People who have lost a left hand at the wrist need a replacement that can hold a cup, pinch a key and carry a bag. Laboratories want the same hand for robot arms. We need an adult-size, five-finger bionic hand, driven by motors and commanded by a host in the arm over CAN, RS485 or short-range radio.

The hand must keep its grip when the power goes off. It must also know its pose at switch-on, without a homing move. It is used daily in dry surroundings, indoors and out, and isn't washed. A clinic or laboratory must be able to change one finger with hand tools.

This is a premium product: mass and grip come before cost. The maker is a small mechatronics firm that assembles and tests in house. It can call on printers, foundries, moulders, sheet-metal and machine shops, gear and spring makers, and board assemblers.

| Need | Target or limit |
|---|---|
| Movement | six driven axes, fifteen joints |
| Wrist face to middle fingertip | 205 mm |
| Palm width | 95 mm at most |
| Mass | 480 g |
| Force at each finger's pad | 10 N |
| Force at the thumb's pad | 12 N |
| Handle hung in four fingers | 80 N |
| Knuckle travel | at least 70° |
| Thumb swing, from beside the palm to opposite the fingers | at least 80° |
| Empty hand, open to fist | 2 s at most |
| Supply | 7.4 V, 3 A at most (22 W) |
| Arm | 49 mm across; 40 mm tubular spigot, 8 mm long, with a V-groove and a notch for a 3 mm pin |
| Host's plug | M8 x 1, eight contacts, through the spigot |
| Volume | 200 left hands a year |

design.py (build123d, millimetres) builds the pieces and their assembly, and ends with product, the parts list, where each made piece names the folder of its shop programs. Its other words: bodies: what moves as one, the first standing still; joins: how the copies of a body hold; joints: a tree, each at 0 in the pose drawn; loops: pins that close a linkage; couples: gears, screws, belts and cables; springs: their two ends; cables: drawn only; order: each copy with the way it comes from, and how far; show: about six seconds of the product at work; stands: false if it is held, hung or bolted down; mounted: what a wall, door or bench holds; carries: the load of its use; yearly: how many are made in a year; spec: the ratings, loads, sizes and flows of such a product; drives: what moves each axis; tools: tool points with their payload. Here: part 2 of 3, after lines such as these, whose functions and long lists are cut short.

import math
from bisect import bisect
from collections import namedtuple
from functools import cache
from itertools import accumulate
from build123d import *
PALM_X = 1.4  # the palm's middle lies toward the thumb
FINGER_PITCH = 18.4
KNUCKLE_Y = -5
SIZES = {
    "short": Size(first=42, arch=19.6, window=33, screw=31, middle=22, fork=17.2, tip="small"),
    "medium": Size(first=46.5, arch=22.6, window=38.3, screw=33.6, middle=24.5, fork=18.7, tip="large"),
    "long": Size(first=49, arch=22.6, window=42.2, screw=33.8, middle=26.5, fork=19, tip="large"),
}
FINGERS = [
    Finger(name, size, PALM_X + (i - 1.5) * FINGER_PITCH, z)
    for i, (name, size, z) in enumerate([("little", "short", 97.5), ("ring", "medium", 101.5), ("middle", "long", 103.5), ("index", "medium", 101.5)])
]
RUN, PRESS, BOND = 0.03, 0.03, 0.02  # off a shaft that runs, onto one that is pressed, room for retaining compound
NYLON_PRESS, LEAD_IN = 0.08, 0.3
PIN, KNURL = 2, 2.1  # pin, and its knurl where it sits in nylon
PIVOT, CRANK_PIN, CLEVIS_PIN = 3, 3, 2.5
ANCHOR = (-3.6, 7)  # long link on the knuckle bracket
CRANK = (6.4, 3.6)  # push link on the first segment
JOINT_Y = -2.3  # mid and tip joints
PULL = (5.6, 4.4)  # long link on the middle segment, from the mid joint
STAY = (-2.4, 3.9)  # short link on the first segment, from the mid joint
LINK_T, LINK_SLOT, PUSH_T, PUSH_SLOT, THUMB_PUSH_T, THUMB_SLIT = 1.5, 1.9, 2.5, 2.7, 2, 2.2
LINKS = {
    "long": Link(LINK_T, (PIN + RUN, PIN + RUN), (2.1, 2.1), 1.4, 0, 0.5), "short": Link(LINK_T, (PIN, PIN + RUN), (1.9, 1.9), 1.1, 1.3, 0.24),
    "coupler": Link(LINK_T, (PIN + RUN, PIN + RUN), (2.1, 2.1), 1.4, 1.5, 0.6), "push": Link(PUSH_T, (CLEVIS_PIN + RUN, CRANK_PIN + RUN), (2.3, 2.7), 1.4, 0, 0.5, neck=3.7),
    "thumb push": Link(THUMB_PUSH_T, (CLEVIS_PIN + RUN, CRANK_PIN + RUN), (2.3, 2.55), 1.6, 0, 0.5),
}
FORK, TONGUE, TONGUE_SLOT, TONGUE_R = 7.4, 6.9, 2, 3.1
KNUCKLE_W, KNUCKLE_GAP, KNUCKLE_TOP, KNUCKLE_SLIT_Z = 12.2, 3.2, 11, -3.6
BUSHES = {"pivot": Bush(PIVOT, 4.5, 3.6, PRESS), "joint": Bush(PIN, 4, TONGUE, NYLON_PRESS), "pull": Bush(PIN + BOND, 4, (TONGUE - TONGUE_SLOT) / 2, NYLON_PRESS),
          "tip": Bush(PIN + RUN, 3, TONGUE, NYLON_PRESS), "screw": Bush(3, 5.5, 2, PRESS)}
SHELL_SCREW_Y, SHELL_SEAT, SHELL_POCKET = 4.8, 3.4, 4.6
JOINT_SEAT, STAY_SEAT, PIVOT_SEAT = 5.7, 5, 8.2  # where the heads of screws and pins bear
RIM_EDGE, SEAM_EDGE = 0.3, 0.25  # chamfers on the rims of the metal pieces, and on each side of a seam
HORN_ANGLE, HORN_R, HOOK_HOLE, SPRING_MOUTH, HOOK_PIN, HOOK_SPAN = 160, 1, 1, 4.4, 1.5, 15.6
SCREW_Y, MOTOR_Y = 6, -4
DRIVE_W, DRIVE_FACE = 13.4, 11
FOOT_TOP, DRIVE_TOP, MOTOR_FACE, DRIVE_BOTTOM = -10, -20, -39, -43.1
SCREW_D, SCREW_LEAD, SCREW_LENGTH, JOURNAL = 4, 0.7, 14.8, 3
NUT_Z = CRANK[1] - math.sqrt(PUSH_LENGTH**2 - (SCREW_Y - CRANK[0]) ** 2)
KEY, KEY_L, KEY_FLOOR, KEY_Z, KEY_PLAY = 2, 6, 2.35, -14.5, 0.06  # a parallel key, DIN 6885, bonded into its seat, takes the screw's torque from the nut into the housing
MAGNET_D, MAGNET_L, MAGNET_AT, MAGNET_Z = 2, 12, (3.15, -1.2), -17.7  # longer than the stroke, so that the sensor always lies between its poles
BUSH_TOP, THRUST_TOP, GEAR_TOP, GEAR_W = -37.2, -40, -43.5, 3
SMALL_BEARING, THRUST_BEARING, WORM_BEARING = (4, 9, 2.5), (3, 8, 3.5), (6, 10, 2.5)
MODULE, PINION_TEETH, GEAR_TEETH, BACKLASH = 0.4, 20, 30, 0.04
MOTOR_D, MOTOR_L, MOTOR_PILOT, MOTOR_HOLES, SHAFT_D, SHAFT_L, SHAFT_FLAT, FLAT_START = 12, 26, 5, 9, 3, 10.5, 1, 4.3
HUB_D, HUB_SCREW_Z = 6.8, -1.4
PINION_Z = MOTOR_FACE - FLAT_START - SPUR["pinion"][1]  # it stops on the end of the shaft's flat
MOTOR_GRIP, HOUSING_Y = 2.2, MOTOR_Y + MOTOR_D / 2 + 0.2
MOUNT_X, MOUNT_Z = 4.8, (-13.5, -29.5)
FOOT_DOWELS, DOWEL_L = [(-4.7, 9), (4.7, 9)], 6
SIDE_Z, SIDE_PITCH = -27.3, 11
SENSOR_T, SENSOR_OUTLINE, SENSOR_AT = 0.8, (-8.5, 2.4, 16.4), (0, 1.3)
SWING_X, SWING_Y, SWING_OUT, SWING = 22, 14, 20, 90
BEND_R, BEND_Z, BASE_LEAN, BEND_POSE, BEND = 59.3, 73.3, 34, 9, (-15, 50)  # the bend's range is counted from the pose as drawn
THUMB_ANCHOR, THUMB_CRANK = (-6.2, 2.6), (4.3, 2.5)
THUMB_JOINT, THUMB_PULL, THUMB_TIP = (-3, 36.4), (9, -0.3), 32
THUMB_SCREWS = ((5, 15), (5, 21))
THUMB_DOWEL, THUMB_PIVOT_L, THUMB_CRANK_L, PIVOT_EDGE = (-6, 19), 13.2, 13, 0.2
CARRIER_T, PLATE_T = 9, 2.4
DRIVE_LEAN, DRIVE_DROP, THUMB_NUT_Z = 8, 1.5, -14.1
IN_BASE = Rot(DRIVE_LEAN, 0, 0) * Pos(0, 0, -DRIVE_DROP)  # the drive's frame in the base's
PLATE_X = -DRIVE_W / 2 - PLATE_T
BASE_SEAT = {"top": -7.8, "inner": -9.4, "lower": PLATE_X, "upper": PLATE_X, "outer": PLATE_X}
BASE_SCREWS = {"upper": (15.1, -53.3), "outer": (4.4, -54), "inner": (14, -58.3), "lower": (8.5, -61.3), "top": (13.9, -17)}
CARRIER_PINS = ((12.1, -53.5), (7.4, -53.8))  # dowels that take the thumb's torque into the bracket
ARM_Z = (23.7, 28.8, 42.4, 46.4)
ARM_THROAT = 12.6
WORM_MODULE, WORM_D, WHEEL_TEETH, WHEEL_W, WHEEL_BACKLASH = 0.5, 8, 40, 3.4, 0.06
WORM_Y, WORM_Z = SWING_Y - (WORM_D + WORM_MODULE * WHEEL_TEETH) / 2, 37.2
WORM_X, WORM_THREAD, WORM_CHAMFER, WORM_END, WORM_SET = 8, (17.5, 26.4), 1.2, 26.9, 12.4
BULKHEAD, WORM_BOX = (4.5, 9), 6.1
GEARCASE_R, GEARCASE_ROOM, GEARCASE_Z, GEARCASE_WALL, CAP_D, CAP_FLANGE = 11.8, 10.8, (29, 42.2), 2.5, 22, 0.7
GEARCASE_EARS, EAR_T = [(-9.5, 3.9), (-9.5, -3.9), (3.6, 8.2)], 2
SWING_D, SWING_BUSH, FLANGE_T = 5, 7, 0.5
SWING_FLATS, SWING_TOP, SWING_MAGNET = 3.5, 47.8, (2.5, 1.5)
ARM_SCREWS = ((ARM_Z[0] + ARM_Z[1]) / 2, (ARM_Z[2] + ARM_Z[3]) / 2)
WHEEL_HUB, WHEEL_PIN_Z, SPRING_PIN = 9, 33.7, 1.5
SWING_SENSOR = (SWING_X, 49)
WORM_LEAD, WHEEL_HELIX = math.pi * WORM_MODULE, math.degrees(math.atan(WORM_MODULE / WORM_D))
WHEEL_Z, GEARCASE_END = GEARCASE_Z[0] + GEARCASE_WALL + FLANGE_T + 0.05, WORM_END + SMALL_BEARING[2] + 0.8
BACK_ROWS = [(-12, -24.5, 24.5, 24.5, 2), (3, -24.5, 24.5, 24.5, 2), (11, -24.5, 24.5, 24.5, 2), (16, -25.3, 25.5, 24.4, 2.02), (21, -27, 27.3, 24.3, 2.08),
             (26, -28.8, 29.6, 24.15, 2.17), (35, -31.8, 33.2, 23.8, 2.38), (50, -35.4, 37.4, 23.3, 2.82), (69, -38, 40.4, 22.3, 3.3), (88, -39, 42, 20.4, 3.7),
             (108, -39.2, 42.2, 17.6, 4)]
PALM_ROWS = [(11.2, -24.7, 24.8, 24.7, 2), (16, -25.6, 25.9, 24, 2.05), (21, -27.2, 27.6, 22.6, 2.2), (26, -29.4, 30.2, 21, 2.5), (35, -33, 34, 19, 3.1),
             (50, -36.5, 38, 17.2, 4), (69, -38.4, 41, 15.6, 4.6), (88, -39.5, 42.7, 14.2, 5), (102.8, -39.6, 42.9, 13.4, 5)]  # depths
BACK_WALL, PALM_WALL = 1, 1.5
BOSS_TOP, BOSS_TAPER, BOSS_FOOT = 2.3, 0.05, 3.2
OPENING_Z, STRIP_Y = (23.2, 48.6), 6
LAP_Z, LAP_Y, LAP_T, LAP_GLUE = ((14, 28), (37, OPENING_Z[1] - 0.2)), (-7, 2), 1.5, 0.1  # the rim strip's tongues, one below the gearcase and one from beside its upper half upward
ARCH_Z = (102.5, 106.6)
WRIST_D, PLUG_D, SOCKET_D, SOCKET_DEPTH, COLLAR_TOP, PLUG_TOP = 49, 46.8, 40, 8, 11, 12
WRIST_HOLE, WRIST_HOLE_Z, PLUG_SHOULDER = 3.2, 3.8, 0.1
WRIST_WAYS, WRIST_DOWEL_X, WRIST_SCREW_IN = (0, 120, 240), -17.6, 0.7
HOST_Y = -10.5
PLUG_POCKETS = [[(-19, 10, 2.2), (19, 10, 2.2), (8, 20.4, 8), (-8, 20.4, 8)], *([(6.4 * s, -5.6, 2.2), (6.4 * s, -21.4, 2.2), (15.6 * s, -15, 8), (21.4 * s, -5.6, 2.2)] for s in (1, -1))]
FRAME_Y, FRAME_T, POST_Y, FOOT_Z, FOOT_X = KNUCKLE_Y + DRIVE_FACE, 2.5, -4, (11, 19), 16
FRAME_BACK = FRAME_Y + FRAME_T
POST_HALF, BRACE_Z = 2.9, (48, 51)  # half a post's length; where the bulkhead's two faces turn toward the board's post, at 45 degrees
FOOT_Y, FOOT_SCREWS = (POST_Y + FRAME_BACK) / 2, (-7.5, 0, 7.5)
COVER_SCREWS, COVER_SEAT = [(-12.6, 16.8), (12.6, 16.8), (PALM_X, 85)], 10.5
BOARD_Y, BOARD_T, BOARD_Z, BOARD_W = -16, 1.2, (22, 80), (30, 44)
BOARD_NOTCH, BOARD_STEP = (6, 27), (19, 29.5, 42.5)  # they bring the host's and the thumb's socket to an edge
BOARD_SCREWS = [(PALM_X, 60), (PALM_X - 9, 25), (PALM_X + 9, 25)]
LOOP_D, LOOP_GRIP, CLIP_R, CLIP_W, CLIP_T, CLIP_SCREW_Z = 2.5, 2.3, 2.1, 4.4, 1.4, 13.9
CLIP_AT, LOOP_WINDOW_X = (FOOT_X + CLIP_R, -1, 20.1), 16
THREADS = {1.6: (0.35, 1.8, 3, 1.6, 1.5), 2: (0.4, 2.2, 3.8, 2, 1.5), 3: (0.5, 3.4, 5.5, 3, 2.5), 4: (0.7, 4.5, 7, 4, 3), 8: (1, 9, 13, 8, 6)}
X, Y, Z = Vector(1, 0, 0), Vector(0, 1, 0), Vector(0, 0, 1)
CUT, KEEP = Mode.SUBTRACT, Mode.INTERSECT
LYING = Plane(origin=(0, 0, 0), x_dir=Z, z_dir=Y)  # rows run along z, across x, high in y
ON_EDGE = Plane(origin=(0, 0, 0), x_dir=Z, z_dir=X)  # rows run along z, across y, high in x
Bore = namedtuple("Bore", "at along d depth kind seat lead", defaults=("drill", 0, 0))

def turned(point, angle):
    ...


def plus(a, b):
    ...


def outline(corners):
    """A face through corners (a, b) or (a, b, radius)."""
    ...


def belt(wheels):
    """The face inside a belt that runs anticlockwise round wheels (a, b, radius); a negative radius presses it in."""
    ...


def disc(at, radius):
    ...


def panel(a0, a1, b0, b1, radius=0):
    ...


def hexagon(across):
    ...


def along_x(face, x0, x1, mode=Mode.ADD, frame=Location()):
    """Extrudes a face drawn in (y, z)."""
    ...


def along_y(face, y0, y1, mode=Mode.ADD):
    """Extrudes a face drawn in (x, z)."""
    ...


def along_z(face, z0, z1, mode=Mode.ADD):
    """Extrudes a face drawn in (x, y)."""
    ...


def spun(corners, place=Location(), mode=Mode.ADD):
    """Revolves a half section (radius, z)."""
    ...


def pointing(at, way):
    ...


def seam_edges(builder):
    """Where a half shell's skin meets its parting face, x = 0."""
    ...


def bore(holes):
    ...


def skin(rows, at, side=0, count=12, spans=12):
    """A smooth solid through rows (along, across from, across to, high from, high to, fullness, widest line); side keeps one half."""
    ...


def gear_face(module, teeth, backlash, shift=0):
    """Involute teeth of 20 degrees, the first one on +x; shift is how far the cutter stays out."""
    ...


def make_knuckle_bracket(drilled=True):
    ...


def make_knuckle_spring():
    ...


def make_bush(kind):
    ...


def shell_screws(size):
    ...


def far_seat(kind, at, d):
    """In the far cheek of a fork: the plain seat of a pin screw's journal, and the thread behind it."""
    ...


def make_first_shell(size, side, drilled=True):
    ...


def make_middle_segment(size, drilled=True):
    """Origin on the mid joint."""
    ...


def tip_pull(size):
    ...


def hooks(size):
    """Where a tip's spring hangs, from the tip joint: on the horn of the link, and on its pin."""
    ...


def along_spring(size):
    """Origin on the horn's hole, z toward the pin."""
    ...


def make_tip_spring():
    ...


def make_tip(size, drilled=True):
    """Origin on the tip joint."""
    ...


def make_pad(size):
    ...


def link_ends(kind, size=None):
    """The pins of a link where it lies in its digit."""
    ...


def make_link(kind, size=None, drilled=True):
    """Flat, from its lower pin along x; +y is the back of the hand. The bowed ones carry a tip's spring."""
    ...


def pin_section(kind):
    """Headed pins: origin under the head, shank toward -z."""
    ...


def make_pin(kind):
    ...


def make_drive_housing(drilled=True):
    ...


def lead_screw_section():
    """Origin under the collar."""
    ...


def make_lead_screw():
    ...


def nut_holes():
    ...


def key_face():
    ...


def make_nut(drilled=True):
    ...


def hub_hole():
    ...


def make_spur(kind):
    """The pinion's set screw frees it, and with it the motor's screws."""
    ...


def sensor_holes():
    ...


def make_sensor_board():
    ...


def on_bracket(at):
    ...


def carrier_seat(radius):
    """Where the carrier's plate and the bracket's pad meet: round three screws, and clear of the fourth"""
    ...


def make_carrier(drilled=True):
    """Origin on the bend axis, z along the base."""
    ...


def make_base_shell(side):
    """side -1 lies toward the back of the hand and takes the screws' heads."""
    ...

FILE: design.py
def thumb_holes(side):
    """side 1 takes the heads of the screws, side -1 their threads."""
    out, cheek = X * side, side * (CARRIER_T / 2 + 0.2)
    blind = [Bore((cheek, 0, 0), out, PIVOT, 2, "ream", lead=0.15), Bore((cheek, *THUMB_CRANK), out, CRANK_PIN, 1.9, "ream", lead=0.15)]
    if side > 0:
        return [*blind, Bore((JOINT_SEAT, *THUMB_JOINT), -X, PIN, 2.2, "ream", 3.5), *(Bore((SHELL_SEAT, *at), -X, 1.8, SHELL_SEAT + 0.2, seat=3.5) for at in THUMB_SCREWS),
                Bore((0, *THUMB_DOWEL), X, PIN, 7, "ream", lead=LEAD_IN)]
    return [*blind, *far_seat("joint", THUMB_JOINT, 1.6), *(Bore((0, *at), out, 1.6, 3.2, "tap", lead=0.1) for at in THUMB_SCREWS),
            Bore((0, *THUMB_DOWEL), out, PIN + BOND, 3.6, "ream", lead=LEAD_IN)]


def make_thumb_shell(side, drilled=True):
    rows = [(-9, 7.6, 8.6, 8.6, 3.2), (2, 7.6, 9, 9, 3.2), (10, 7.5, 9.3, 9.2, 2.8), (25, 7.3, 8.7, 8, 2.9), (42, 7.2, 8, 7, 3.4)]
    gap = CARRIER_T / 2 + 0.2
    with BuildPart() as shell:
        add(skin([(z, -front, back, -wide, wide, n, 0) for z, wide, back, front, n in rows], ON_EDGE, side))
        profile = [(0, -8.2, 6), (7, -4, 5), (7, 4, 3), (10, 8), (10, 31.6), (-0.5, 38.6, 8), (-5, 40.4, 3), (-9.8, 37), (-10, 9), (-7, 2.5, 3), (-6.6, -4.4, 5)]
        along_x(outline(profile), -10, 10, KEEP)
        along_y(panel(-gap, gap, -20, 10.3, 3.2), -12, 12, CUT)
        # The fork's floor slopes down toward the palm, where the tip folds in
        fork = Pos(0, 0, 28.5) * Rot(-25, 0, 0) * Plane.XZ.location * panel(-FORK / 2, FORK / 2, 0, 30, 2.8)
        extrude(fork, 20, dir=Vector(0, *turned((1, 0), -25)), both=True, mode=CUT)
        along_x(outline([(-7, 7), (-0.6, 7), (2.9, 21.5, 6), (7.8, 32), (-2.2, 32), (-3.9, 19, 6), (-7, 12, 3)]), -LINK_SLOT / 2, LINK_SLOT / 2, CUT)
        chamfer(seam_edges(shell), SEAM_EDGE)
        bore(thumb_holes(side) if drilled else [])
    return shell.part


def make_thumb_pivot_pin():
    """Shut in between the two shells."""
    return make_rod(PIVOT - RUN, THUMB_PIVOT_L, PIVOT_EDGE)


def make_thumb_crank_pin():
    """As long as the shells' walls allow."""
    return make_rod(CRANK_PIN, THUMB_CRANK_L, PIVOT_EDGE)


def bracket_holes():
    t = CARRIER_T / 2
    return [*(Bore((0, -SWING_FLATS / 2, z), -Y, 2, 5.2, "tap", lead=0.1) for z in ARM_SCREWS),
            *(Bore((t, *on_bracket(BASE_SCREWS[name])), -X, 2, t + DRIVE_W / 2, "tap") for name in ("upper", "outer")),
            *(Bore((-DRIVE_W / 2, *on_bracket(at)), X, PIN, 4.2, "ream", lead=LEAD_IN) for at in CARRIER_PINS),
            Bore((t, *on_bracket(BASE_SCREWS["inner"])), -X, 2, CARRIER_T, "tap"), Bore((t, *on_bracket(BASE_SCREWS["lower"])), -X, 2.2, t + DRIVE_W / 2)]


def make_thumb_bracket(drilled=True):
    """Origin on the swing axis at the wrist face; the thumb points along -y."""
    t, (z0, z1, z2, z3) = CARRIER_T / 2, ARM_Z
    with BuildPart() as bracket:
        fork = [(t, z0), (t, z1), (-ARM_THROAT, z1, 1.3), (-ARM_THROAT, z2, 1.3), (t, z2), (t, z3), (-14.6, z3, 1.5), (-17, 41.2, 2.2), (-21, 37.6, 4), (-30, 31.2, 2.6), (-22.2, 26.9, 4), (-17.4, z0 + 0.7, 4), (-13, z0)]
        along_x(outline(fork), -t, t)
        along_x(belt([(*on_bracket((y, z)), r) for y, z, r in carrier_seat(1.9)]), -DRIVE_W / 2, -t)
        along_z(outline([(-t - 1, 0), (-t, 0), (-t, t, t), (t, t, t), (t, 0), (t + 1, 0), (t + 1, t + 1), (-t - 1, t + 1)]), z0, z3, CUT)
        along_z(panel(-SWING_D / 2, SWING_D / 2, -SWING_FLATS / 2, t), z0, z3, CUT)  # the arms go on the shaft from the side, and are screwed to its flats
        bore(bracket_holes() if drilled else [])
    return bracket.part


# ================================================================ swing gear
def gearcase_holes():
    face, (z0, z1) = BULKHEAD[1], GEARCASE_Z
    mouth = (face, WORM_Y, WORM_Z)
    return [Bore(mouth, X, WORM_BEARING[1], WORM_X + WORM_BEARING[2] - face, "bore"), Bore(mouth, X, WORM_D + 1.5, WORM_END - face - 0.1, "flat"),
            Bore(mouth, X, SMALL_BEARING[1] + BOND, WORM_END + SMALL_BEARING[2] + 0.1 - face, "ream"), Bore(mouth, X, SMALL_BEARING[1] - 1.6, GEARCASE_END - face + 0.1, "flat"),
            *(Bore((face, WORM_Y + y, WORM_Z + z), X, 2.2, EAR_T) for y, z in GEARCASE_EARS),
            Bore((SWING_X, SWING_Y, z0 + CAP_FLANGE), Z, CAP_D, GEARCASE_WALL - CAP_FLANGE + 0.2, "bore"), Bore((SWING_X, SWING_Y, z1 - GEARCASE_WALL), Z, SWING_BUSH, GEARCASE_WALL, "ream", lead=LEAD_IN),
            Bore((WORM_SET, WORM_Y - WORM_BOX - 1.5, WORM_Z), Y, 2.4, 4)]


def make_gearcase(drilled=True):
    (z0, z1), axis, face, side = GEARCASE_Z, (SWING_X, SWING_Y), BULKHEAD[1], WORM_Y - WORM_BOX
    (ear_y, _), _, (top_y, top_z) = GEARCASE_EARS
    ear = WORM_Y + ear_y - 2.2
    with BuildPart() as case:
        along_z(disc(axis, GEARCASE_R), z0 + CAP_FLANGE, z1)
        box = [(face, ear), (face + EAR_T, ear), (face + EAR_T, side, 1.5), (GEARCASE_END - 1.8, side, 1), (GEARCASE_END, side + 1.7, 1), (GEARCASE_END, 8.2), (face, 8.2)]
        along_z(outline(box), WORM_Z - WORM_BOX, WORM_Z + WORM_BOX)
        along_z(panel(WORM_END, GEARCASE_END, side, WORM_Y), z0, WORM_Z - WORM_BOX + 1, CUT)  # clears the back cover
        along_z(belt([(face + 1, 7, 1), (*axis, GEARCASE_R)]), WORM_Z - WORM_BOX, z1)
        along_z(panel(face, face + EAR_T, WORM_Y + top_y - 2.2, WORM_Y + top_y + 2.2), WORM_Z, WORM_Z + top_z + 2.2)
        along_z(disc(axis, GEARCASE_ROOM), z0, z1 - GEARCASE_WALL, CUT)
        bore(gearcase_holes() if drilled else [])
    return case.part


def cap_section():
    """It stops on its flange, and the bracket's lower arm keeps it in; with the bracket off, the shaft pushes it out."""
    r, hole = (CAP_D + PRESS) / 2, SWING_BUSH / 2
    return [(hole, 0), (GEARCASE_R, 0), (GEARCASE_R, CAP_FLANGE), (r, CAP_FLANGE), (r, GEARCASE_WALL - 0.4), (r - 0.25, GEARCASE_WALL), (hole + LEAD_IN, GEARCASE_WALL), (hole, GEARCASE_WALL - LEAD_IN)]


def make_gear_cap():
    with BuildPart() as cap:
        spun(cap_section())
    return cap.part


def swing_bush_section():
    """Origin under the flange."""
    r, outside, end = SWING_D / 2, (SWING_BUSH + PRESS) / 2, -GEARCASE_WALL - 0.15
    return [(r, end), (outside - 0.2, end), (outside, end + 0.3), (outside, 0), (4.4, 0), (4.4, FLANGE_T), (r, FLANGE_T)]


def make_swing_bush():
    with BuildPart() as bush:
        spun(swing_bush_section())
    return bush.part


def swing_shaft_section():
    r, z0 = (SWING_D - RUN) / 2, ARM_Z[0]
    return [(0, z0), (r - LEAD_IN, z0), (r, z0 + LEAD_IN), (r, SWING_TOP - LEAD_IN), (r - LEAD_IN, SWING_TOP), (0, SWING_TOP)]


def swing_flats():
    return (ARM_Z[0], ARM_Z[1]), (ARM_Z[2], SWING_TOP)


def swing_shaft_holes():
    return [Bore((0, SWING_D / 2, WHEEL_PIN_Z), -Y, SPRING_PIN, SWING_D), *(Bore((0, SWING_FLATS / 2, z), -Y, 2.1, SWING_FLATS) for z in ARM_SCREWS),
            Bore((0, 0, SWING_TOP), -Z, SWING_MAGNET[0] + 0.1, SWING_MAGNET[1], "flat")]


def make_swing_shaft(drilled=True):
    """It lies as the bracket does."""
    with BuildPart() as shaft:
        spun(swing_shaft_section())
        for z0, z1 in swing_flats():
            along_z(panel(-SWING_D, SWING_D, -SWING_D, SWING_D) - panel(-SWING_D / 2, SWING_D / 2, -SWING_FLATS / 2, SWING_FLATS / 2), z0, z1, CUT)
        bore(swing_shaft_holes() if drilled else [])
    return shaft.part


def wheel_holes():
    across_shaft = Vector(*turned((0, 1), 90 + SWING_OUT), 0)
    return [Bore((0, 0, WORM_Z + WHEEL_W / 2 - WHEEL_Z), -Z, SWING_D, 8, "ream", lead=LEAD_IN),
            Bore(tuple(across_shaft * (WHEEL_HUB / 2) + Z * (WHEEL_PIN_Z - WHEEL_Z)), -across_shaft, SPRING_PIN, WHEEL_HUB)]


def throat(height):
    """How far the wheel's teeth stand out, so far from the worm's axis, to wrap the worm."""
    hob = WORM_D / 2 + 1.25 * WORM_MODULE
    return hob - math.sqrt(hob**2 - height**2)


def make_worm_wheel():
    """Throated, so that its teeth bear on lines."""
    middle, twist = WORM_Z - WHEEL_Z, math.degrees(math.tan(math.radians(WHEEL_HELIX)) / (WORM_MODULE * WHEEL_TEETH / 2))
    heights = [k * WHEEL_W / 2 for k in (-1, 0, 1)]
    with BuildPart() as wheel:
        add(Solid.make_loft([Pos(0, 0, middle + h) * Rot(0, 0, twist * h) * gear_face(WORM_MODULE, WHEEL_TEETH, WHEEL_BACKLASH, throat(h)).outer_wire() for h in heights]))
        along_z(disc((0, 0), WHEEL_HUB / 2), 0, middle - WHEEL_W / 2)
        bore(wheel_holes())
    return wheel.part


def worm_section():
    """z is the hand's x."""
    tip, neck, (start, end), inner = WORM_D / 2 + WORM_MODULE, 3.2, WORM_THREAD, WORM_X + WORM_BEARING[2]
    small, last = SMALL_BEARING[0] / 2, WORM_END + SMALL_BEARING[2]
    return [(0, WORM_X), (3 - LEAD_IN, WORM_X), (3, WORM_X + LEAD_IN), (3, inner), (3.5, inner), (3.5, inner + 0.3), (4.3, inner + 0.3), (4.3, 14.2), (neck, 14.2), (neck, start), (tip - WORM_CHAMFER, start),
            (tip, start + WORM_CHAMFER), (tip, end - WORM_CHAMFER), (tip - WORM_CHAMFER, end), (small + 0.6, end), (small + 0.6, WORM_END), (small, WORM_END), (small, last - LEAD_IN), (small - LEAD_IN, last), (0, last)]


def worm_holes():
    return [Bore((0, 0, WORM_X), Z, SHAFT_D + BOND, BULKHEAD[0] + SHAFT_L + 0.9 - WORM_X, "ream", lead=LEAD_IN), Bore((4.3, 0, WORM_SET), -X, 2, 3.2, "tap")]


def make_worm():
    root, tip, flank = WORM_D / 2 - 1.25 * WORM_MODULE, WORM_D / 2 + WORM_MODULE + 0.1, math.tan(math.radians(20))
    half = lambda r: WORM_LEAD / 4 + (r - WORM_D / 2) * flank
    groove = Plane.XZ * outline([(root, -half(root)), (tip, -half(tip)), (tip, half(tip)), (root, half(root))])
    turn = Solid.sweep(groove, Wire([Edge.make_helix(WORM_LEAD, WORM_LEAD, WORM_D / 2)]), is_frenet=True)
    with BuildPart() as worm:
        spun(worm_section(), Rot(0, 0, 40))
        for k in range(-3, 4):
            add(Pos(0, 0, SWING_X + (k - 0.5) * WORM_LEAD) * turn, mode=CUT)
        bore(worm_holes())
    return worm.part


# ================================================================ palm
def palm_skin(rows, side, wall=0):
    """Half of the palm; with a wall, the room inside it, which runs on past the rim and the ends."""
    rows = list(rows)
    if wall:
        rows = [(rows[0][0] - 1, *rows[0][1:]), *rows[1:-1], (rows[-1][0] + 1, *rows[-1][1:])]
    lean = lambda k, i: math.hypot(1, (rows[min(k + 1, len(rows) - 1)][i] - rows[max(k - 1, 0)][i]) / (rows[min(k + 1, len(rows) - 1)][0] - rows[max(k - 1, 0)][0])) if rows[k][0] > 12 else 1
    return skin([(z, x0 + wall * lean(k, 1), x1 - wall * lean(k, 2), wall - deep, deep - wall, n, 0) for k, (z, x0, x1, deep, n) in enumerate(rows)], LYING, 0 if wall else side, 26, 20)


def back_cover_holes():
    return [Bore((0, 0.6 - WRIST_D / 2, WRIST_HOLE_Z), Y, WRIST_HOLE, 1.5, seat=4.6), *(Bore((x, POST_Y, z), -Y, 2, 6.2, "tap", lead=0.1) for x, z in COVER_SCREWS)]


def make_back_cover(drilled=True):
    (_, x0, x1, *_), (low, high) = BACK_ROWS[-1], ARCH_Z
    arch = Face(Wire([Edge.make_three_point_arc((x0 - 1, low - 0.2), ((x0 + x1) / 2, high), (x1 + 1, low - 0.2)), *Wire.make_polygon([(x1 + 1, low - 0.2), (x1 + 1, 120), (x0 - 1, 120), (x0 - 1, low - 0.2)], close=False).edges()]))
    room = palm_skin(BACK_ROWS, -1, BACK_WALL)
    for x, z in COVER_SCREWS:  # tapered bosses
        room -= pointing((x, POST_Y, z), -Y) * Solid.make_cone(BOSS_TOP, BOSS_TOP + 22 * BOSS_TAPER, 22)
    feet = [e for f in room.faces().filter_by(GeomType.CONE) for e in f.edges() if e.geom_type == GeomType.BSPLINE]
    room = room.solid().fillet(BOSS_FOOT, feet)
    with BuildPart() as cover:
        add(palm_skin(BACK_ROWS, -1))
        add(room, mode=CUT)
        along_y(arch, -30, 5, CUT)
        chamfer(cover.faces().filter_by(GeomType.CYLINDER).edges().sort_by(SortBy.LENGTH).last, RIM_EDGE)
        along_z(panel(-30, 30, -30, 5), -20, 0, CUT)
        bore(back_cover_holes() if drilled else [])
    return cover.part


@cache
def palm_shell():
    room = palm_skin(PALM_ROWS, 1, PALM_WALL)
    for x, z in COVER_SCREWS:
        room -= pointing((x, FRAME_BACK, z), Y) * Solid.make_cylinder(3.2, 20)
    return palm_skin(PALM_ROWS, 1) - room


def make_palm_cover():
    half = FINGER_PITCH / 2
    with BuildPart() as cover:
        add(palm_shell())
        # Steps for the curled fingers, the opening for the thumb's gear and the window for its cable
        for finger in FINGERS:
            along_y(panel(finger.x - half - 0.1, finger.x + half + 0.1, finger.z - 8.6, 120, 1.5), 2.5, 30, CUT)
        along_z(outline([(SWING_X, -1), (50, -1), (50, 40), (5, 40), (SWING_X - GEARCASE_R - 0.6, 10)]), *OPENING_Z, CUT)
        along_z(panel(LOOP_WINDOW_X, 50, -1, 40), 0, OPENING_Z[0], CUT)
        bore([Bore((x, COVER_SEAT, z), -Y, 2.3, 3, seat=4.3) for x, z in COVER_SCREWS])
    return cover.part


def make_rim_strip():
    """Closes the palm cover's rim behind the thumb, so that the cover can pass the swing gear"""
    outside, inside = (palm_skin(BACK_ROWS, -1, BACK_WALL + LAP_GLUE + t) for t in (0, LAP_T))
    with BuildPart() as strip:
        add(palm_shell())
        along_z(panel(SWING_X, 50, -1, STRIP_Y), 0, OPENING_Z[1] - 0.2, KEEP)
        for z0, z1 in LAP_Z:  # two tongues reach into the back cover, and are bonded to its wall
            for bound, y0, y1 in ((outside, LAP_Y[0], 0), (palm_skin(PALM_ROWS, 1), 0, LAP_Y[1])):
                add((Solid.extrude(Plane.XY.offset(z0) * panel(0, 50, y0, y1), Z * (z1 - z0)) & bound) - inside)
        along_z(disc((SWING_X, SWING_Y), GEARCASE_R + 0.4), *OPENING_Z, CUT)
    return strip.part


def plug_section():
    r, socket = WRIST_D / 2, SOCKET_D / 2
    return [(0, SOCKET_DEPTH), (socket, SOCKET_DEPTH), (socket, 0.5), (socket + 0.5, 0), (r - 0.3, 0), (r, 0.3), (r, COLLAR_TOP), (PLUG_D / 2 - 0.5, COLLAR_TOP), (PLUG_D / 2 - 0.5, PLUG_TOP), (0, PLUG_TOP)]


def wrist_ways():
    return [Vector(*turned((0, -1), a), 0) for a in WRIST_WAYS]


def plug_holes():
    return [*(Bore(tuple(way * (WRIST_D / 2) + Z * WRIST_HOLE_Z), -way, 3, 5, "tap") for way in wrist_ways()), Bore((WRIST_DOWEL_X, FOOT_Y, SOCKET_DEPTH), Z, 3 + BOND, FOOT_Z[0] - SOCKET_DEPTH, "ream", lead=LEAD_IN),
            Bore((0, HOST_Y, SOCKET_DEPTH), Z, 8, PLUG_TOP - SOCKET_DEPTH, "tap"),
            *(Bore((x, FOOT_Y, SOCKET_DEPTH), Z, 3.4, FOOT_Z[0] - SOCKET_DEPTH, lead=1.7) for x in FOOT_SCREWS)]


def make_wrist_plug(drilled=True):
    """The socket takes the arm's spigot, a tube of 40 mm through which the host's cable comes. A dowel clocks it by a notch,
    and three cone points on the flank of its V-groove draw the collar's face onto the arm"""
    with BuildPart() as plug:
        spun(plug_section())
        along_z(panel(-30, 30, -30, PLUG_SHOULDER) - disc((0, 0), PLUG_D / 2), -1, PLUG_TOP, CUT)
        along_z(panel(-30, 30, POST_Y - 0.03, FRAME_BACK + 0.03), FOOT_Z[0], PLUG_TOP + 1, CUT)
        for pocket in PLUG_POCKETS:
            along_z(outline(pocket), SOCKET_DEPTH + 1.3, PLUG_TOP + 1, CUT)
        bore(plug_holes() if drilled else [])
    return plug.part


def frame_holes():
    face, back = BULKHEAD[1], FRAME_BACK
    return [*(Bore((f.x + s * MOUNT_X, FRAME_Y, f.z + z), Y, 2.2, FRAME_T) for f in FINGERS for z in MOUNT_Z for s in (1, -1)),
            *(Bore((x, POST_Y, z), Y, 2.2, back - POST_Y) for x, z in COVER_SCREWS), *(Bore((x, POST_Y, z), Y, 2, 4.6, "tap", lead=0.1) for x, z in BOARD_SCREWS),
            *(Bore((SWING_SENSOR[0] + s * SIDE_PITCH / 2, FRAME_Y, SWING_SENSOR[1]), Y, 2, FRAME_T, "tap") for s in (1, -1)),
            *(Bore((x, FOOT_Y, FOOT_Z[0]), Z, 3, 5.8, "tap", lead=0.2) for x in FOOT_SCREWS), Bore((FOOT_X, CLIP_AT[1], CLIP_SCREW_Z), -X, 2, 4.4, "tap", lead=0.1),
            Bore((face, WORM_Y, WORM_Z), -X, WORM_BEARING[1], face - WORM_X, "ream"), Bore((face, WORM_Y, WORM_Z), -X, 7.6, face - WORM_X + 0.3, "flat"),
            Bore((face, WORM_Y, WORM_Z), -X, MOTOR_PILOT, face - BULKHEAD[0], "ream"),
            *(Bore((BULKHEAD[0] + 1.7, WORM_Y, WORM_Z + s * MOTOR_HOLES / 2), -X, 1.8, 1.7, seat=3.2) for s in (1, -1)),
            *(Bore((face, WORM_Y + y, WORM_Z + z), -X, 2, face - BULKHEAD[0], "tap") for y, z in GEARCASE_EARS)]


def make_frame(drilled=True):
    (little, ring, middle, index), w, half, face = FINGERS, DRIVE_W / 2 + 0.4, FINGER_PITCH / 2, BULKHEAD[1]
    top = lambda f: f.z + FOOT_TOP - 0.5
    plate = [(-FOOT_X, FOOT_Z[0]), (FOOT_X, FOOT_Z[0]), (FOOT_X, FOOT_Z[1] + 2, 1), (13.4, 27.2, 1), (face, 27.2, 2.2), (face, 49.5, 2.2), (13.6, 49.5, 2.2), (13.6, 46.4, 0.8), (30.2, 46.4, 2), (30.2, 51.8, 2), (23.5, 51.8, 2.2), (23.5, 62, 2.2), (index.x + w, 66, 3),
             (index.x + w, top(index), 1.5), (middle.x + half, top(index), 1.5), (middle.x + half - 2, top(middle), 1.5), (middle.x - half + 2, top(middle), 1.5), (middle.x - half, top(ring), 1.5),
             (ring.x - half + 1, top(ring), 1.5), (ring.x - half - 2, top(little), 2.2), (little.x - w, top(little), 1.5), (little.x - w, 62, 3), (-21, 57.5, 2.2), (-21, 36, 10), (-FOOT_X, 22, 10)]
    rib, posts = (FINGER_PITCH - DRIVE_W) / 2 - 0.05, (BOARD_SCREWS[0][1], COVER_SCREWS[2][1])
    # The bulkhead runs on into the board's post, and takes the fingers' bending past the swing motor's window
    left, right, end = PALM_X - rib, PALM_X + rib, posts[0] + POST_HALF
    brace = [(face, BRACE_Z[1], 2.2), (right, BRACE_Z[1] + face - right, 2.2), (right, end, 1.5), (left, end, 1.5), (left, BRACE_Z[0] + BULKHEAD[0] - left, 2.2), (BULKHEAD[0], BRACE_Z[0], 2.2)]
    with BuildPart() as frame:
        along_y(outline(plate), FRAME_Y, FRAME_BACK)
        along_y(outline([(-FOOT_X, FOOT_Z[0]), (FOOT_X, FOOT_Z[0]), (FOOT_X, FOOT_Z[1], 1), (face + 4.4, FOOT_Z[1], 2.2), (face + 4.4, 27.2, 1), (face, 27.2, 2.2), *brace,
                         (BULKHEAD[0], FOOT_Z[1], 2.2), (-4.8, FOOT_Z[1], 2.2), (-4.8, 27.7, 2.7), (-10.4, 27.7, 2.7), (-10.4, FOOT_Z[1], 2.2), (-FOOT_X, FOOT_Z[1], 1)]), POST_Y, FRAME_Y)
        along_y(panel(*BULKHEAD, 30.4, 44), WORM_Y + GEARCASE_EARS[0][0] - 2.2, POST_Y)
        # Ribs between the drives locate them sideways; the middle one ends in posts for the board and the back cover
        for finger, ends in ((little, (63.5, 81.5)), (ring, posts), (middle, (63.5, 81.5))):
            along_y(panel(finger.x + half - rib, finger.x + half + rib, *ends, 1.5), FRAME_Y - 2, FRAME_Y)
        along_y(panel(left, right, posts[1] - POST_HALF, posts[1] + POST_HALF, 1.5), POST_Y, FRAME_Y)
        for finger in (ring, middle):
            along_y(panel(finger.x - 4.6, finger.x + 4.6, finger.z + GEAR_TOP - GEAR_W - 0.6, finger.z - 34, 2.2), FRAME_Y - 1, FRAME_BACK, CUT)
        for finger in FINGERS:
            along_y(panel(finger.x - 5, finger.x + 5, finger.z + MOUNT_Z[1] + 3, finger.z + MOUNT_Z[0] - 3, 2.2), FRAME_Y, FRAME_BACK, CUT)
        along_y(panel(-14.5, BULKHEAD[0] - 0.6, 30, 49, 2.2), FRAME_Y, FRAME_BACK, CUT)
        along_y(panel(-24, -10, WORM_Z - 2.3, WORM_Z + 2.3), FRAME_Y - 1, FRAME_Y + 0.3, CUT)
        bore(frame_holes() if drilled else [])
    return frame.part


def board_outline():
    """Corners of the main board, about the palm's middle."""
    (z0, z1), (low, high), (half, deep), (step, start, end) = BOARD_Z, BOARD_W, BOARD_NOTCH, BOARD_STEP
    return [(-low / 2, z0), (-half, z0), (-half, deep, 1), (half, deep, 1), (half, z0), (low / 2, z0), (step, start), (step, end), (high / 2, end + 2),
            (high / 2, z1), (-high / 2, z1), (-high / 2, 44)]


def make_main_board():
    with BuildPart() as board:
        along_z(outline(board_outline()), 0, BOARD_T)
        bore([Bore((x - PALM_X, z, BOARD_T), -Z, 2.2, 2) for x, z in BOARD_SCREWS])
    return board.part


# ================================================================ bought parts
def shank(d, length):
    return [(d / 2, 0.12 * d - length), (0.38 * d, -length), (0, -length)]


def make_cap_screw(d, length):
    _, _, head, high, key = THREADS[d]
    with BuildPart() as screw:
        spun([(0, high), (head / 2 - 0.08 * d, high), (head / 2, 0.9 * high), (head / 2, 0), (d / 2, 0), *shank(d, length)])
        along_z(hexagon(key), 0.45 * high, high, CUT)
    return screw.part


def make_pan_screw(d, length):
    with BuildPart() as screw:
        spun([(0, 0.8 * d), (d, 0.8 * d, 0.42 * d), (d, 0), (d / 2, 0), *shank(d, length)])
        for a, b in ((0.5, 0.11), (0.11, 0.5)):
            along_z(panel(-a * d, a * d, -b * d, b * d), 0.35 * d, d, CUT)
    return screw.part


def make_button_screw(length):
    with BuildPart() as screw:
        spun([(0, 1.3), (1.75, 1.3, 0.9), (1.75, 0), (1, 0), *shank(2, length)])
        along_z(hexagon(1.3), 0.4, 1.3, CUT)
    return screw.part

def make_sunk_screw(d, length):
    with BuildPart() as screw:
        spun([(0, 0), (1.12 * d, 0), (d / 2, -0.62 * d), *shank(d, length)])
        along_z(hexagon(0.65 * d), -0.45 * d, 0, CUT)
    return screw.part


def make_set_screw(d, length):
    with BuildPart() as screw:
        spun([(0, 0), (d / 2, 0), *shank(d, length)])
        along_z(hexagon(0.45 * d), -0.4 * length, 0, CUT)
    return screw.part


def make_cone_screw(d, length):
    with BuildPart() as screw:
        spun([(0, 0), (d / 2, 0), (d / 2, 0.4 * d - length), (0.1 * d, -length), (0, -length)])
        along_z(hexagon(d / 2), -0.4 * length, 0, CUT)
    return screw.part


def make_key():
    with BuildPart() as key:
        along_y(key_face(), 0, KEY)
    return key.part


def make_cable_clip():
    """Origin on the cable, which runs along y."""
    screw = CLIP_SCREW_Z - CLIP_AT[2]
    with BuildPart() as clip:
        along_y(disc((0, 0), CLIP_R), -CLIP_W / 2, CLIP_W / 2)
        along_y(panel(-CLIP_R, CLIP_T - CLIP_R, screw - 2, 0), -CLIP_W / 2, CLIP_W / 2)
        along_y(disc((0, 0), LOOP_D / 2), -CLIP_W / 2, CLIP_W / 2, CUT)
        bore([Bore((-CLIP_R, 0, screw), X, 2.2, CLIP_T)])
    return clip.part


def make_hex_nut():
    with BuildPart() as nut:
        along_z(hexagon(4), 0, 1.6)
        along_z(disc((0, 0), 1), 0, 1.6, CUT)
    return nut.part


def make_rod(d, length, edge=0.2):
    """Dowel pins and magnets."""
    with BuildPart() as rod:
        spun([(0, 0), (d / 2 - edge, 0), (d / 2, edge), (d / 2, length - edge), (d / 2 - edge, length), (0, length)])
    return rod.part


def make_hinge_pin(length):
    """Knurled at the end that goes in last."""
    r, knurl = PIN / 2, KNURL / 2
    with BuildPart() as pin:
        spun([(0, 0), (r - 0.2, 0), (r, 0.2), (r, length - 1.9), (knurl, length - 1.6), (knurl, length), (0, length)])
    return pin.part


def make_ring(inside, outside, z0, z1):
    """Bearing rings, inserts and spring pins."""
    with BuildPart() as ring:
        spun([(inside / 2, z0), (outside / 2, z0), (outside / 2, z1), (inside / 2, z1)])
    return ring.part


def make_bearing(size, ring):
    inside, outside, width = size
    race = inside + 0.32 * (outside - inside)
    return make_ring(inside, race, 0, width) if ring == "inner" else make_ring(race + 0.1, outside, 0, width)


def make_motor():
    """Origin on the mounting face, shaft toward +z."""
    r, pilot = MOTOR_D / 2, MOTOR_PILOT / 2 - 0.01
    with BuildPart() as motor:
        spun([(SHAFT_D / 2 + 0.02, 0.8), (pilot, 0.8), (pilot, 0), (r - 0.3, 0), (r, -0.3), (r, -10.8), (r - 0.2, -11), (r, -11.2), (r, 0.6 - MOTOR_L), (r - 0.6, -MOTOR_L), (0, -MOTOR_L), (0, -6),
              (SHAFT_D / 2 + 0.02, -6)])
        for s in (1, -1):
            along_z(disc((s * MOTOR_HOLES / 2, 0), 0.8), -3, 0, CUT)
    return motor.part


def make_motor_shaft():
    r = SHAFT_D / 2
    with BuildPart() as shaft:
        spun([(0, -5.95), (r, -5.95), (r, SHAFT_L - 0.3), (r - 0.3, SHAFT_L), (0, SHAFT_L)])
        along_z(panel(SHAFT_FLAT, 3, -3, 3), FLAT_START, SHAFT_L, CUT)
    return shaft.part


def make_standoff():
    length = POST_Y - BOARD_Y
    with BuildPart() as standoff:
        along_z(hexagon(3.5), 0, length)
        spun([(0, 0), (1, 0), *shank(2, 4)])
        along_z(disc((0, 0), 1), length - 5, length, CUT)
    return standoff.part


def make_host_socket():
    """M8 circular plug for panels, IEC 61076-2-104: origin on its flange's seat."""
    with BuildPart() as socket:
        spun([(0, -1.5), (3.1, -1.5), (3.1, -7.5), (4, -7.5), (4, 6), (3, 6), (3, 8), (0, 8)])
        along_z(hexagon(10), -2, 0)
        for at in [(0, 0), *(turned((1.8, 0), k * 360 / 7) for k in range(7))]:
            along_z(disc(at, 0.3), -6, -2)
    return socket.part


# ================================================================ places
def knuckle(finger):
    return Pos(finger.x, KNUCKLE_Y, finger.z)


def mid_joint(finger):
    return knuckle(finger) * Pos(0, JOINT_Y, SIZES[finger.size].first)


def tip_joint(finger):
    return mid_joint(finger) * Pos(0, 0, SIZES[finger.size].middle)


def across(x, at=(0, 0), way=1):
    """A part whose z lies along +x or -x."""
    return Pos(x, *at) * Rot(0, 90 * way, 0)


def as_link(kind, size=None):
    (y0, z0), (y1, z1) = link_ends(kind, size)
    return Plane(origin=(-LINKS[kind].t / 2, y0, z0), x_dir=(0, y1 - y0, z1 - z0), z_dir=X).location


AT_SWING = Pos(SWING_X, SWING_Y, 0)
AT_BRACKET = AT_SWING * Rot(0, 0, 90 + SWING_OUT)
AT_BASE = AT_BRACKET * Pos(0, -BEND_R, BEND_Z) * Rot(BASE_LEAN, 0, 0)
AT_THUMB = AT_BASE * Rot(-BEND_POSE, 0, 0)
AT_THUMB_TIP = AT_THUMB * Pos(0, *THUMB_JOINT)
AT_WORM = Plane(origin=(0, WORM_Y, WORM_Z), x_dir=-Y, z_dir=X).location
AT_SWING_MOTOR = Plane(origin=(BULKHEAD[0], WORM_Y, WORM_Z), x_dir=Z, z_dir=X).location
AT_SWING_SENSOR = Plane(origin=(SWING_SENSOR[0], FRAME_BACK, SWING_SENSOR[1]), x_dir=-Z, z_dir=Y).location
TIPS = [*((tip_joint(f), SIZES[f.size].tip) for f in FINGERS), (AT_THUMB_TIP, "thumb")]
DRIVES = [knuckle(f) for f in FINGERS] + [AT_BASE * IN_BASE]
NUTS = [d * Pos(0, SCREW_Y, z) for d, z in zip(DRIVES, [NUT_Z] * 4 + [THUMB_NUT_Z])]
MOTORS = [d * Pos(0, MOTOR_Y, MOTOR_FACE) * Rot(180, 0, 0) for d in DRIVES]
SENSORS = [d * Plane(origin=(DRIVE_W / 2, SCREW_Y, SIDE_Z), x_dir=Y, z_dir=X).location for d in DRIVES] + [AT_SWING_SENSOR]


def on_screws(z):
    return [d * Pos(0, SCREW_Y, z) for d in DRIVES]


def of_size(size):
    return [f for f in FINGERS if size in (f.size, SIZES[f.size].tip)]


def copies(piece, places):
    return [place * piece for place in places]


if __name__ == "__main__":
    bush_l = BUSHES["pivot"].length
    assembly = Compound(children=[
        Pos() * make_wrist_plug(),  # Wrist plug-1
        Pos(0, HOST_Y, SOCKET_DEPTH) * make_host_socket(),  # Host socket-1
        Pos(WRIST_DOWEL_X, FOOT_Y, FOOT_Z[0] - DOWEL_L) * make_rod(3, DOWEL_L, LEAD_IN),  # Wrist dowel-1
        *copies(make_cone_screw(3, 4), [pointing(out * (SOCKET_D / 2 + 4 - WRIST_SCREW_IN) + Z * WRIST_HOLE_Z, out) for out in wrist_ways()]),  # Wrist set screw
        Pos() * make_frame(),  # Frame-1
        Pos(CLIP_AT) * make_cable_clip(),  # Cable clip-1
        across(FOOT_X + CLIP_T, (CLIP_AT[1], CLIP_SCREW_Z)) * make_cap_screw(2, 5),  # Clip screw-1
        *copies(make_sunk_screw(3, 8), [pointing((x, FOOT_Y, SOCKET_DEPTH + 0.04), -Z) for x in FOOT_SCREWS]),  # Foot screw
        Pos() * make_back_cover(),  # Back cover-1
        Pos() * make_palm_cover(),  # Palm cover-1
        Pos() * make_rim_strip(),  # Rim strip-1
        *copies(make_cap_screw(2, 20), [pointing((x, COVER_SEAT, z), Y) for x, z in COVER_SCREWS]),  # Cover screw
        Pos(PALM_X, BOARD_Y, 0) * Rot(90, 0, 0) * make_main_board(),  # Main board-1
        *copies(make_standoff(), [pointing((x, POST_Y, z), -Y) for x, z in BOARD_SCREWS]),  # Standoff
        *copies(make_pan_screw(2, 4), [pointing((x, BOARD_Y - BOARD_T, z), -Y) for x, z in BOARD_SCREWS]),  # Board screw
        *copies(make_cap_screw(2, 6), [pointing((f.x + s * MOUNT_X, FRAME_BACK, f.z + z), Y) for f in FINGERS for z in MOUNT_Z for s in (1, -1)]),  # Frame screw
        *copies(make_drive_housing(), DRIVES),  # Drive housing
        *copies(make_motor(), MOTORS),  # Gear motor
        *copies(make_motor_shaft(), MOTORS),  # Motor shaft
        AT_SWING_MOTOR * make_motor(),  # Swing motor-1
        AT_WORM * Pos(0, 0, BULKHEAD[0]) * make_motor_shaft(),  # Swing motor shaft-1
        *copies(make_cap_screw(1.6, 4), [m * Pos(s * MOTOR_HOLES / 2, 0, z) for m, z in zip([*MOTORS, AT_SWING_MOTOR], [MOTOR_GRIP] * 5 + [1.7]) for s in (1, -1)]),  # Motor screw
        *copies(make_spur("pinion"), [d * Pos(0, MOTOR_Y, PINION_Z) for d in DRIVES]),  # Pinion
        *copies(make_set_screw(2, 2), [d * across(SHAFT_FLAT + 2, (MOTOR_Y, PINION_Z + HUB_SCREW_Z)) for d in DRIVES]),  # Pinion set screw
        *copies(make_spur("gear"), on_screws(GEAR_TOP - GEAR_W)),  # Screw gear
        *copies(make_hex_nut(), on_screws(GEAR_TOP - GEAR_W - 1.6)),  # Gear nut
        *copies(make_lead_screw(), on_screws(BUSH_TOP)),  # Lead screw
        *copies(make_bush("screw"), on_screws(BUSH_TOP - BUSHES["screw"].length)),  # Screw bush
        AT_WORM * Pos(0, 0, WORM_END) * make_bearing(SMALL_BEARING, "outer"),  # Bearing outer ring-1
        AT_WORM * Pos(0, 0, WORM_END) * make_bearing(SMALL_BEARING, "inner"),  # Bearing inner ring-1
        *copies(make_ring(3.2, THRUST_BEARING[1], 1, THRUST_BEARING[2]), on_screws(GEAR_TOP)),  # Thrust bearing seat
        *copies(make_ring(3, THRUST_BEARING[1] - 0.2, 0, 1), on_screws(GEAR_TOP)),  # Thrust bearing washer
        *copies(make_nut(), NUTS),  # Drive nut
        *copies(make_rod(CLEVIS_PIN, 5, 0.15), [n * across(-2.5) for n in NUTS]),  # Clevis pin
        *copies(make_key(), [n * Pos(0, KEY_FLOOR, KEY_Z) for n in NUTS]),  # Nut key
        *copies(make_rod(MAGNET_D, MAGNET_L), [n * Pos(*plus(MAGNET_AT, (BOND, 0)), MAGNET_Z) for n in NUTS]),  # Nut magnet
        *copies(make_sensor_board(), SENSORS),  # Sensor board
        *copies(make_pan_screw(2, 3), [s * Pos(*at, SENSOR_T) for s in SENSORS for at in sensor_holes()]),  # Sensor screw
        *copies(make_link("push"), [knuckle(f) * as_link("push") for f in FINGERS]),  # Push link
        *copies(make_knuckle_bracket(), map(knuckle, FINGERS)),  # Knuckle bracket
        *copies(make_rod(PIN, DOWEL_L), [knuckle(f) * Pos(*at, DRIVE_TOP - DOWEL_L / 2) for f in FINGERS for at in FOOT_DOWELS]),  # Foot dowel
        *copies(make_knuckle_spring(), map(knuckle, FINGERS)),  # Knuckle spring
        *copies(make_bush("pivot"), [*(knuckle(f) * across(s * (KNUCKLE_W / 2 - bush_l), way=s) for f in FINGERS for s in (1, -1)),
                                     *(AT_BASE * across(s * (CARRIER_T / 2 + 0.1 - bush_l), way=s) for s in (1, -1))]),  # Pivot bush
        *copies(make_pin("knuckle"), [knuckle(f) * across(PIVOT_SEAT) for f in FINGERS]),  # Knuckle pin
        *copies(make_rod(PIN, 12), [knuckle(f) * across(-6, ANCHOR) for f in FINGERS]),  # Anchor pin
        *copies(make_rod(CRANK_PIN, 10, LEAD_IN), [knuckle(f) * across(-5, CRANK) for f in FINGERS]),  # Crank pin
        *copies(make_first_shell("short", 1), map(knuckle, of_size("short"))),  # Short shell right
        *copies(make_first_shell("short", -1), map(knuckle, of_size("short"))),  # Short shell left
        *copies(make_first_shell("medium", 1), map(knuckle, of_size("medium"))),  # Medium shell right
        *copies(make_first_shell("medium", -1), map(knuckle, of_size("medium"))),  # Medium shell left
        *copies(make_first_shell("long", 1), map(knuckle, of_size("long"))),  # Long shell right
        *copies(make_first_shell("long", -1), map(knuckle, of_size("long"))),  # Long shell left
        *copies(make_pan_screw(1.6, 6), [*(knuckle(f) * across(SHELL_SEAT, at) for f in FINGERS for at in shell_screws(f.size)), *(AT_THUMB * across(SHELL_SEAT, at) for at in THUMB_SCREWS)]),  # Shell screw
        *copies(make_pin("joint"), [*(mid_joint(f) * across(JOINT_SEAT) for f in FINGERS), AT_THUMB_TIP * across(JOINT_SEAT)]),  # Joint screw
        *copies(make_pin("stay"), [mid_joint(f) * across(STAY_SEAT, STAY) for f in FINGERS]),  # Link screw
        *copies(make_link("long", "short"), [knuckle(f) * as_link("long", f.size) for f in of_size("short")]),  # Short knuckle link
        *copies(make_link("long", "medium"), [knuckle(f) * as_link("long", f.size) for f in of_size("medium")]),  # Medium knuckle link
        *copies(make_link("long", "long"), [knuckle(f) * as_link("long", f.size) for f in of_size("long")]),  # Long knuckle link
        *copies(make_link("short", "short"), [mid_joint(f) * as_link("short", f.size) for f in of_size("short")]),  # Short tip link
        *copies(make_link("short", "medium"), [mid_joint(f) * as_link("short", f.size) for f in of_size("medium")]),  # Medium tip link
        *copies(make_link("short", "long"), [mid_joint(f) * as_link("short", f.size) for f in of_size("long")]),  # Long tip link
        *copies(make_middle_segment("short"), map(mid_joint, of_size("short"))),  # Short middle segment
        *copies(make_middle_segment("medium"), map(mid_joint, of_size("medium"))),  # Medium middle segment
        *copies(make_middle_segment("long"), map(mid_joint, of_size("long"))),  # Long middle segment
        *copies(make_bush("joint"), [mid_joint(f) * across(-TONGUE / 2) for f in FINGERS]),  # Joint bush
        *copies(make_bush("pull"), [mid_joint(f) * across(s * TONGUE_SLOT / 2, PULL, s) for f in FINGERS for s in (1, -1)]),  # Pull bush
        *copies(make_rod(PIN, DOWEL_L), [mid_joint(f) * across(-DOWEL_L / 2, PULL) for f in FINGERS]),  # Pull pin
        *copies(make_bush("tip"), [at * across(-TONGUE / 2) for at, _ in TIPS]),  # Tip bush
        *copies(make_hinge_pin(6), [at * across(-3, tip_pull(size)) for at, size in TIPS]),  # Link pin
        *copies(make_tip_spring(), [at * along_spring(size) * Pos(0, 0, HORN_R + 0.3) for at, size in TIPS]),  # Tip spring
        *copies(make_rod(HOOK_PIN, DOWEL_L), [at * across(-DOWEL_L / 2, hooks(size)[1]) for at, size in TIPS]),  # Hook pin
        *copies(make_hinge_pin(12), [tip_joint(f) * across(-6) for f in FINGERS]),  # Tip pin
        *copies(make_tip("small"), map(tip_joint, of_size("small"))),  # Small fingertip
        *copies(make_tip("large"), map(tip_joint, of_size("large"))),  # Large fingertip
        *copies(make_pad("small"), map(tip_joint, of_size("small"))),  # Small pad
        *copies(make_pad("large"), map(tip_joint, of_size("large"))),  # Large pad
        Pos() * make_gearcase(),  # Gearcase-1
        AT_SWING * Pos(0, 0, GEARCASE_Z[0]) * make_gear_cap(),  # Gear cap-1
        *copies(make_swing_bush(), [AT_SWING * Pos(0, 0, GEARCASE_Z[0] + GEARCASE_WALL), AT_SWING * Pos(0, 0, GEARCASE_Z[1] - GEARCASE_WALL) * Rot(180, 0, 0)]),  # Swing bush
        *copies(make_cap_screw(2, 6), [across(BULKHEAD[1] + EAR_T, (WORM_Y + y, WORM_Z + z)) for y, z in GEARCASE_EARS]),  # Gearcase screw
        AT_WORM * make_worm(),  # Worm-1
        AT_WORM * Pos(0, 0, WORM_X) * make_bearing(WORM_BEARING, "outer"),  # Worm bearing outer ring-1
        AT_WORM * Pos(0, 0, WORM_X) * make_bearing(WORM_BEARING, "inner"),  # Worm bearing inner ring-1
        AT_WORM * across(SHAFT_FLAT + 3, (0, WORM_SET)) * make_set_screw(2, 3),  # Worm set screw-1
        AT_SWING * Pos(0, 0, WHEEL_Z) * make_worm_wheel(),  # Worm wheel-1
        AT_BRACKET * make_swing_shaft(),  # Swing shaft-1
        AT_BRACKET * pointing((0, 0, WHEEL_PIN_Z), Y) * make_ring(0.9, SPRING_PIN, -4, 4),  # Spring pin-1
        *copies(make_button_screw(8), [AT_BRACKET * pointing((0, SWING_FLATS / 2, z), Y) for z in ARM_SCREWS]),  # Arm screw
        AT_SWING * Pos(0, 0, SWING_TOP - SWING_MAGNET[1]) * make_rod(*SWING_MAGNET),  # Swing magnet-1
        AT_BRACKET * make_thumb_bracket(),  # Thumb bracket-1
        AT_BASE * make_carrier(),  # Thumb carrier-1
        *copies(make_rod(PIN, 6), [AT_BASE * across(PLATE_X + 0.1, at) for at in CARRIER_PINS]),  # Carrier pin
        *copies(make_sunk_screw(2, 5), [DRIVES[4] * across(PLATE_X + 0.01, (SCREW_Y, SIDE_Z + s * SIDE_PITCH / 2), -1) for s in (1, -1)]),  # Housing screw
        AT_BASE * make_base_shell(-1),  # Base shell back-1
        AT_BASE * make_base_shell(1),  # Base shell front-1
        *copies(make_ring(2, 3, -4, 0), [AT_BASE * across(CARRIER_T / 2, BASE_SCREWS[name], -1) for name in ("top", "lower")]),  # Insert
        *copies(make_button_screw(10), [AT_BASE * across(BASE_SEAT[name], BASE_SCREWS[name], -1) for name in ("upper", "outer", "inner")]),  # Carrier screw
        *copies(make_button_screw(16), [AT_BASE * across(BASE_SEAT[name], BASE_SCREWS[name], -1) for name in ("top", "lower")]),  # Base screw
        AT_BASE * as_link("thumb push") * make_link("thumb push"),  # Thumb push link-1
        AT_BASE * as_link("coupler") * make_link("coupler"),  # Thumb coupler-1
        AT_BASE * across(-4, THUMB_ANCHOR) * make_rod(PIN, 8),  # Coupler pin-1
        AT_THUMB * make_thumb_shell(1),  # Thumb shell front-1
        AT_THUMB * make_thumb_shell(-1),  # Thumb shell back-1
        AT_THUMB * across(-THUMB_PIVOT_L / 2) * make_thumb_pivot_pin(),  # Thumb pivot pin-1
        AT_THUMB * across(-THUMB_CRANK_L / 2, THUMB_CRANK) * make_thumb_crank_pin(),  # Thumb crank pin-1
        AT_THUMB * across(-3, THUMB_DOWEL) * make_rod(PIN, 6),  # Thumb dowel-1
        AT_THUMB_TIP * make_tip("thumb"),  # Thumb tip-1
        AT_THUMB_TIP * make_pad("thumb"),  # Thumb pad-1
    ])


# ================================================================ product
def spot(place, y=0, z=0, x=0):
    return [round(v, 4) for v in (place * Pos(x, y, z)).position]


def way(place, direction):
    return [round(v, 6) for v in (place * Pos(direction)).position - place.position]


def nth(piece, *numbers):
    return [f"{piece}-{n}" for n in numbers]


def made(name, material, finish, **more):
    return {name: {"folder": name.lower().replace(" ", "_"), "material": material, "finish": finish, **more}}


def thread(male, d, start, end, pitch=None):
    return {"male": male, "d": d, "pitch": pitch or THREADS[d][0], "from": list(start), "to": list(end)}


def tapped(holes):
    return [thread(False, h.d, h.at, Vector(h.at) + h.along * h.depth) for h in holes if h.kind == "tap"]


def hinge(name, on, moves, place, direction=-X, at=(0, 0), **more):
    return {"name": name, "type": "hinge", "on": on, "moves": moves, "at": spot(place, *at), "axis": way(place, direction), **more}


def loop(a, b, place, at):
    return {"between": [a, b], "at": spot(place, *at), "axis": way(place, X)}


def put(names, place, direction, travel):
    return {"put": [names] if isinstance(names, str) else names, "from": way(place, direction.normalized()), "travel": travel}


HAND = Location()
ALU, HARD_ALU, TURNED_STEEL, BRONZE = "aluminium 6061-T6", "aluminium 7075-T6", "stainless steel 303", "phosphor bronze"
HARD_STEEL, LINK_STEEL, WIRE = "stainless steel 420", "stainless spring steel 301", "spring steel"
SILVER, BLACK = "#d4d4d6 anodised aluminium", "#1c1c1e plastic"
GEAR_MOTOR = "brushless gear motor 12 mm, 7.4 V 2 A, 35:1 planetary gearbox, Hall sensors"
# Motors give 2.4 mN m an ampere and 29,400 rpm unloaded. Rated (1.3 A; 1.5 A at peak) is for the seconds of a squeeze; screw and worm then hold it with the motors off.
# A screw drive (24 % efficient) pulls 350 N rated and 400 N at peak, at 6.5 mm/s, on a lever of 6.3 mm in a straight finger and at least 3.6 mm in the thumb;
# 10 N at the longest finger's pad take 300 N with the pins' friction and the springs. As a digit curls, the controller lowers its current to keep the pad under 20 N.
# The worm drive is 26 % efficient. Screws, worm, keys and eyes are greased for life.
RATED_AMPS, WINDING_OHMS = 1.3, 2
SPUR_RATIO, WORM_RATIO = GEAR_TEETH / PINION_TEETH, WHEEL_TEETH

pieces = {
    **made("Wrist plug", ALU, SILVER, threads=tapped(plug_holes())), **made("Frame", HARD_ALU, "aluminium"), **made("Back cover", ALU, SILVER), **made("Palm cover", "PA12", BLACK),
    **made("Rim strip", "PA12", BLACK),
    **made("Main board", "FR4", "green plastic"), **made("Sensor board", "FR4", "green plastic"),
    **made("Drive housing", HARD_ALU, "aluminium"), **made("Pinion", TURNED_STEEL, "stainless steel", threads=tapped([hub_hole()])), **made("Screw gear", "brass C360", "brass"),
    **made("Lead screw", HARD_STEEL, "stainless steel", threads=[thread(True, SCREW_D, (0, 0, SCREW_LENGTH), (0, 0, lead_screw_section()[3][1])),  # from bar that is sold tempered
                                                                 thread(True, 2, (0, 0, lead_screw_section()[-1][1]), (0, 0, lead_screw_section()[-4][1]))]),
    **made("Drive nut", BRONZE, "bronze", threads=tapped(nut_holes())), **made("Knuckle bracket", HARD_ALU, "#a9aaa8 anodised aluminium"),
    **{name: piece for kind in BUSHES for name, piece in made(f"{kind.title()} bush", BRONZE, "bronze").items()},
    **made("Knuckle spring", WIRE, "steel"), **made("Tip spring", WIRE, "steel"),
    **made("Knuckle pin", TURNED_STEEL, "stainless steel"), **made("Thumb pivot pin", TURNED_STEEL, "stainless steel"), **made("Thumb crank pin", HARD_STEEL, "stainless steel"),
    **made("Joint screw", HARD_STEEL, "stainless steel", threads=[thread(True, 1.6, (0, 0, pin_section("joint")[-1][1]), (0, 0, pin_section("joint")[-4][1]))]),
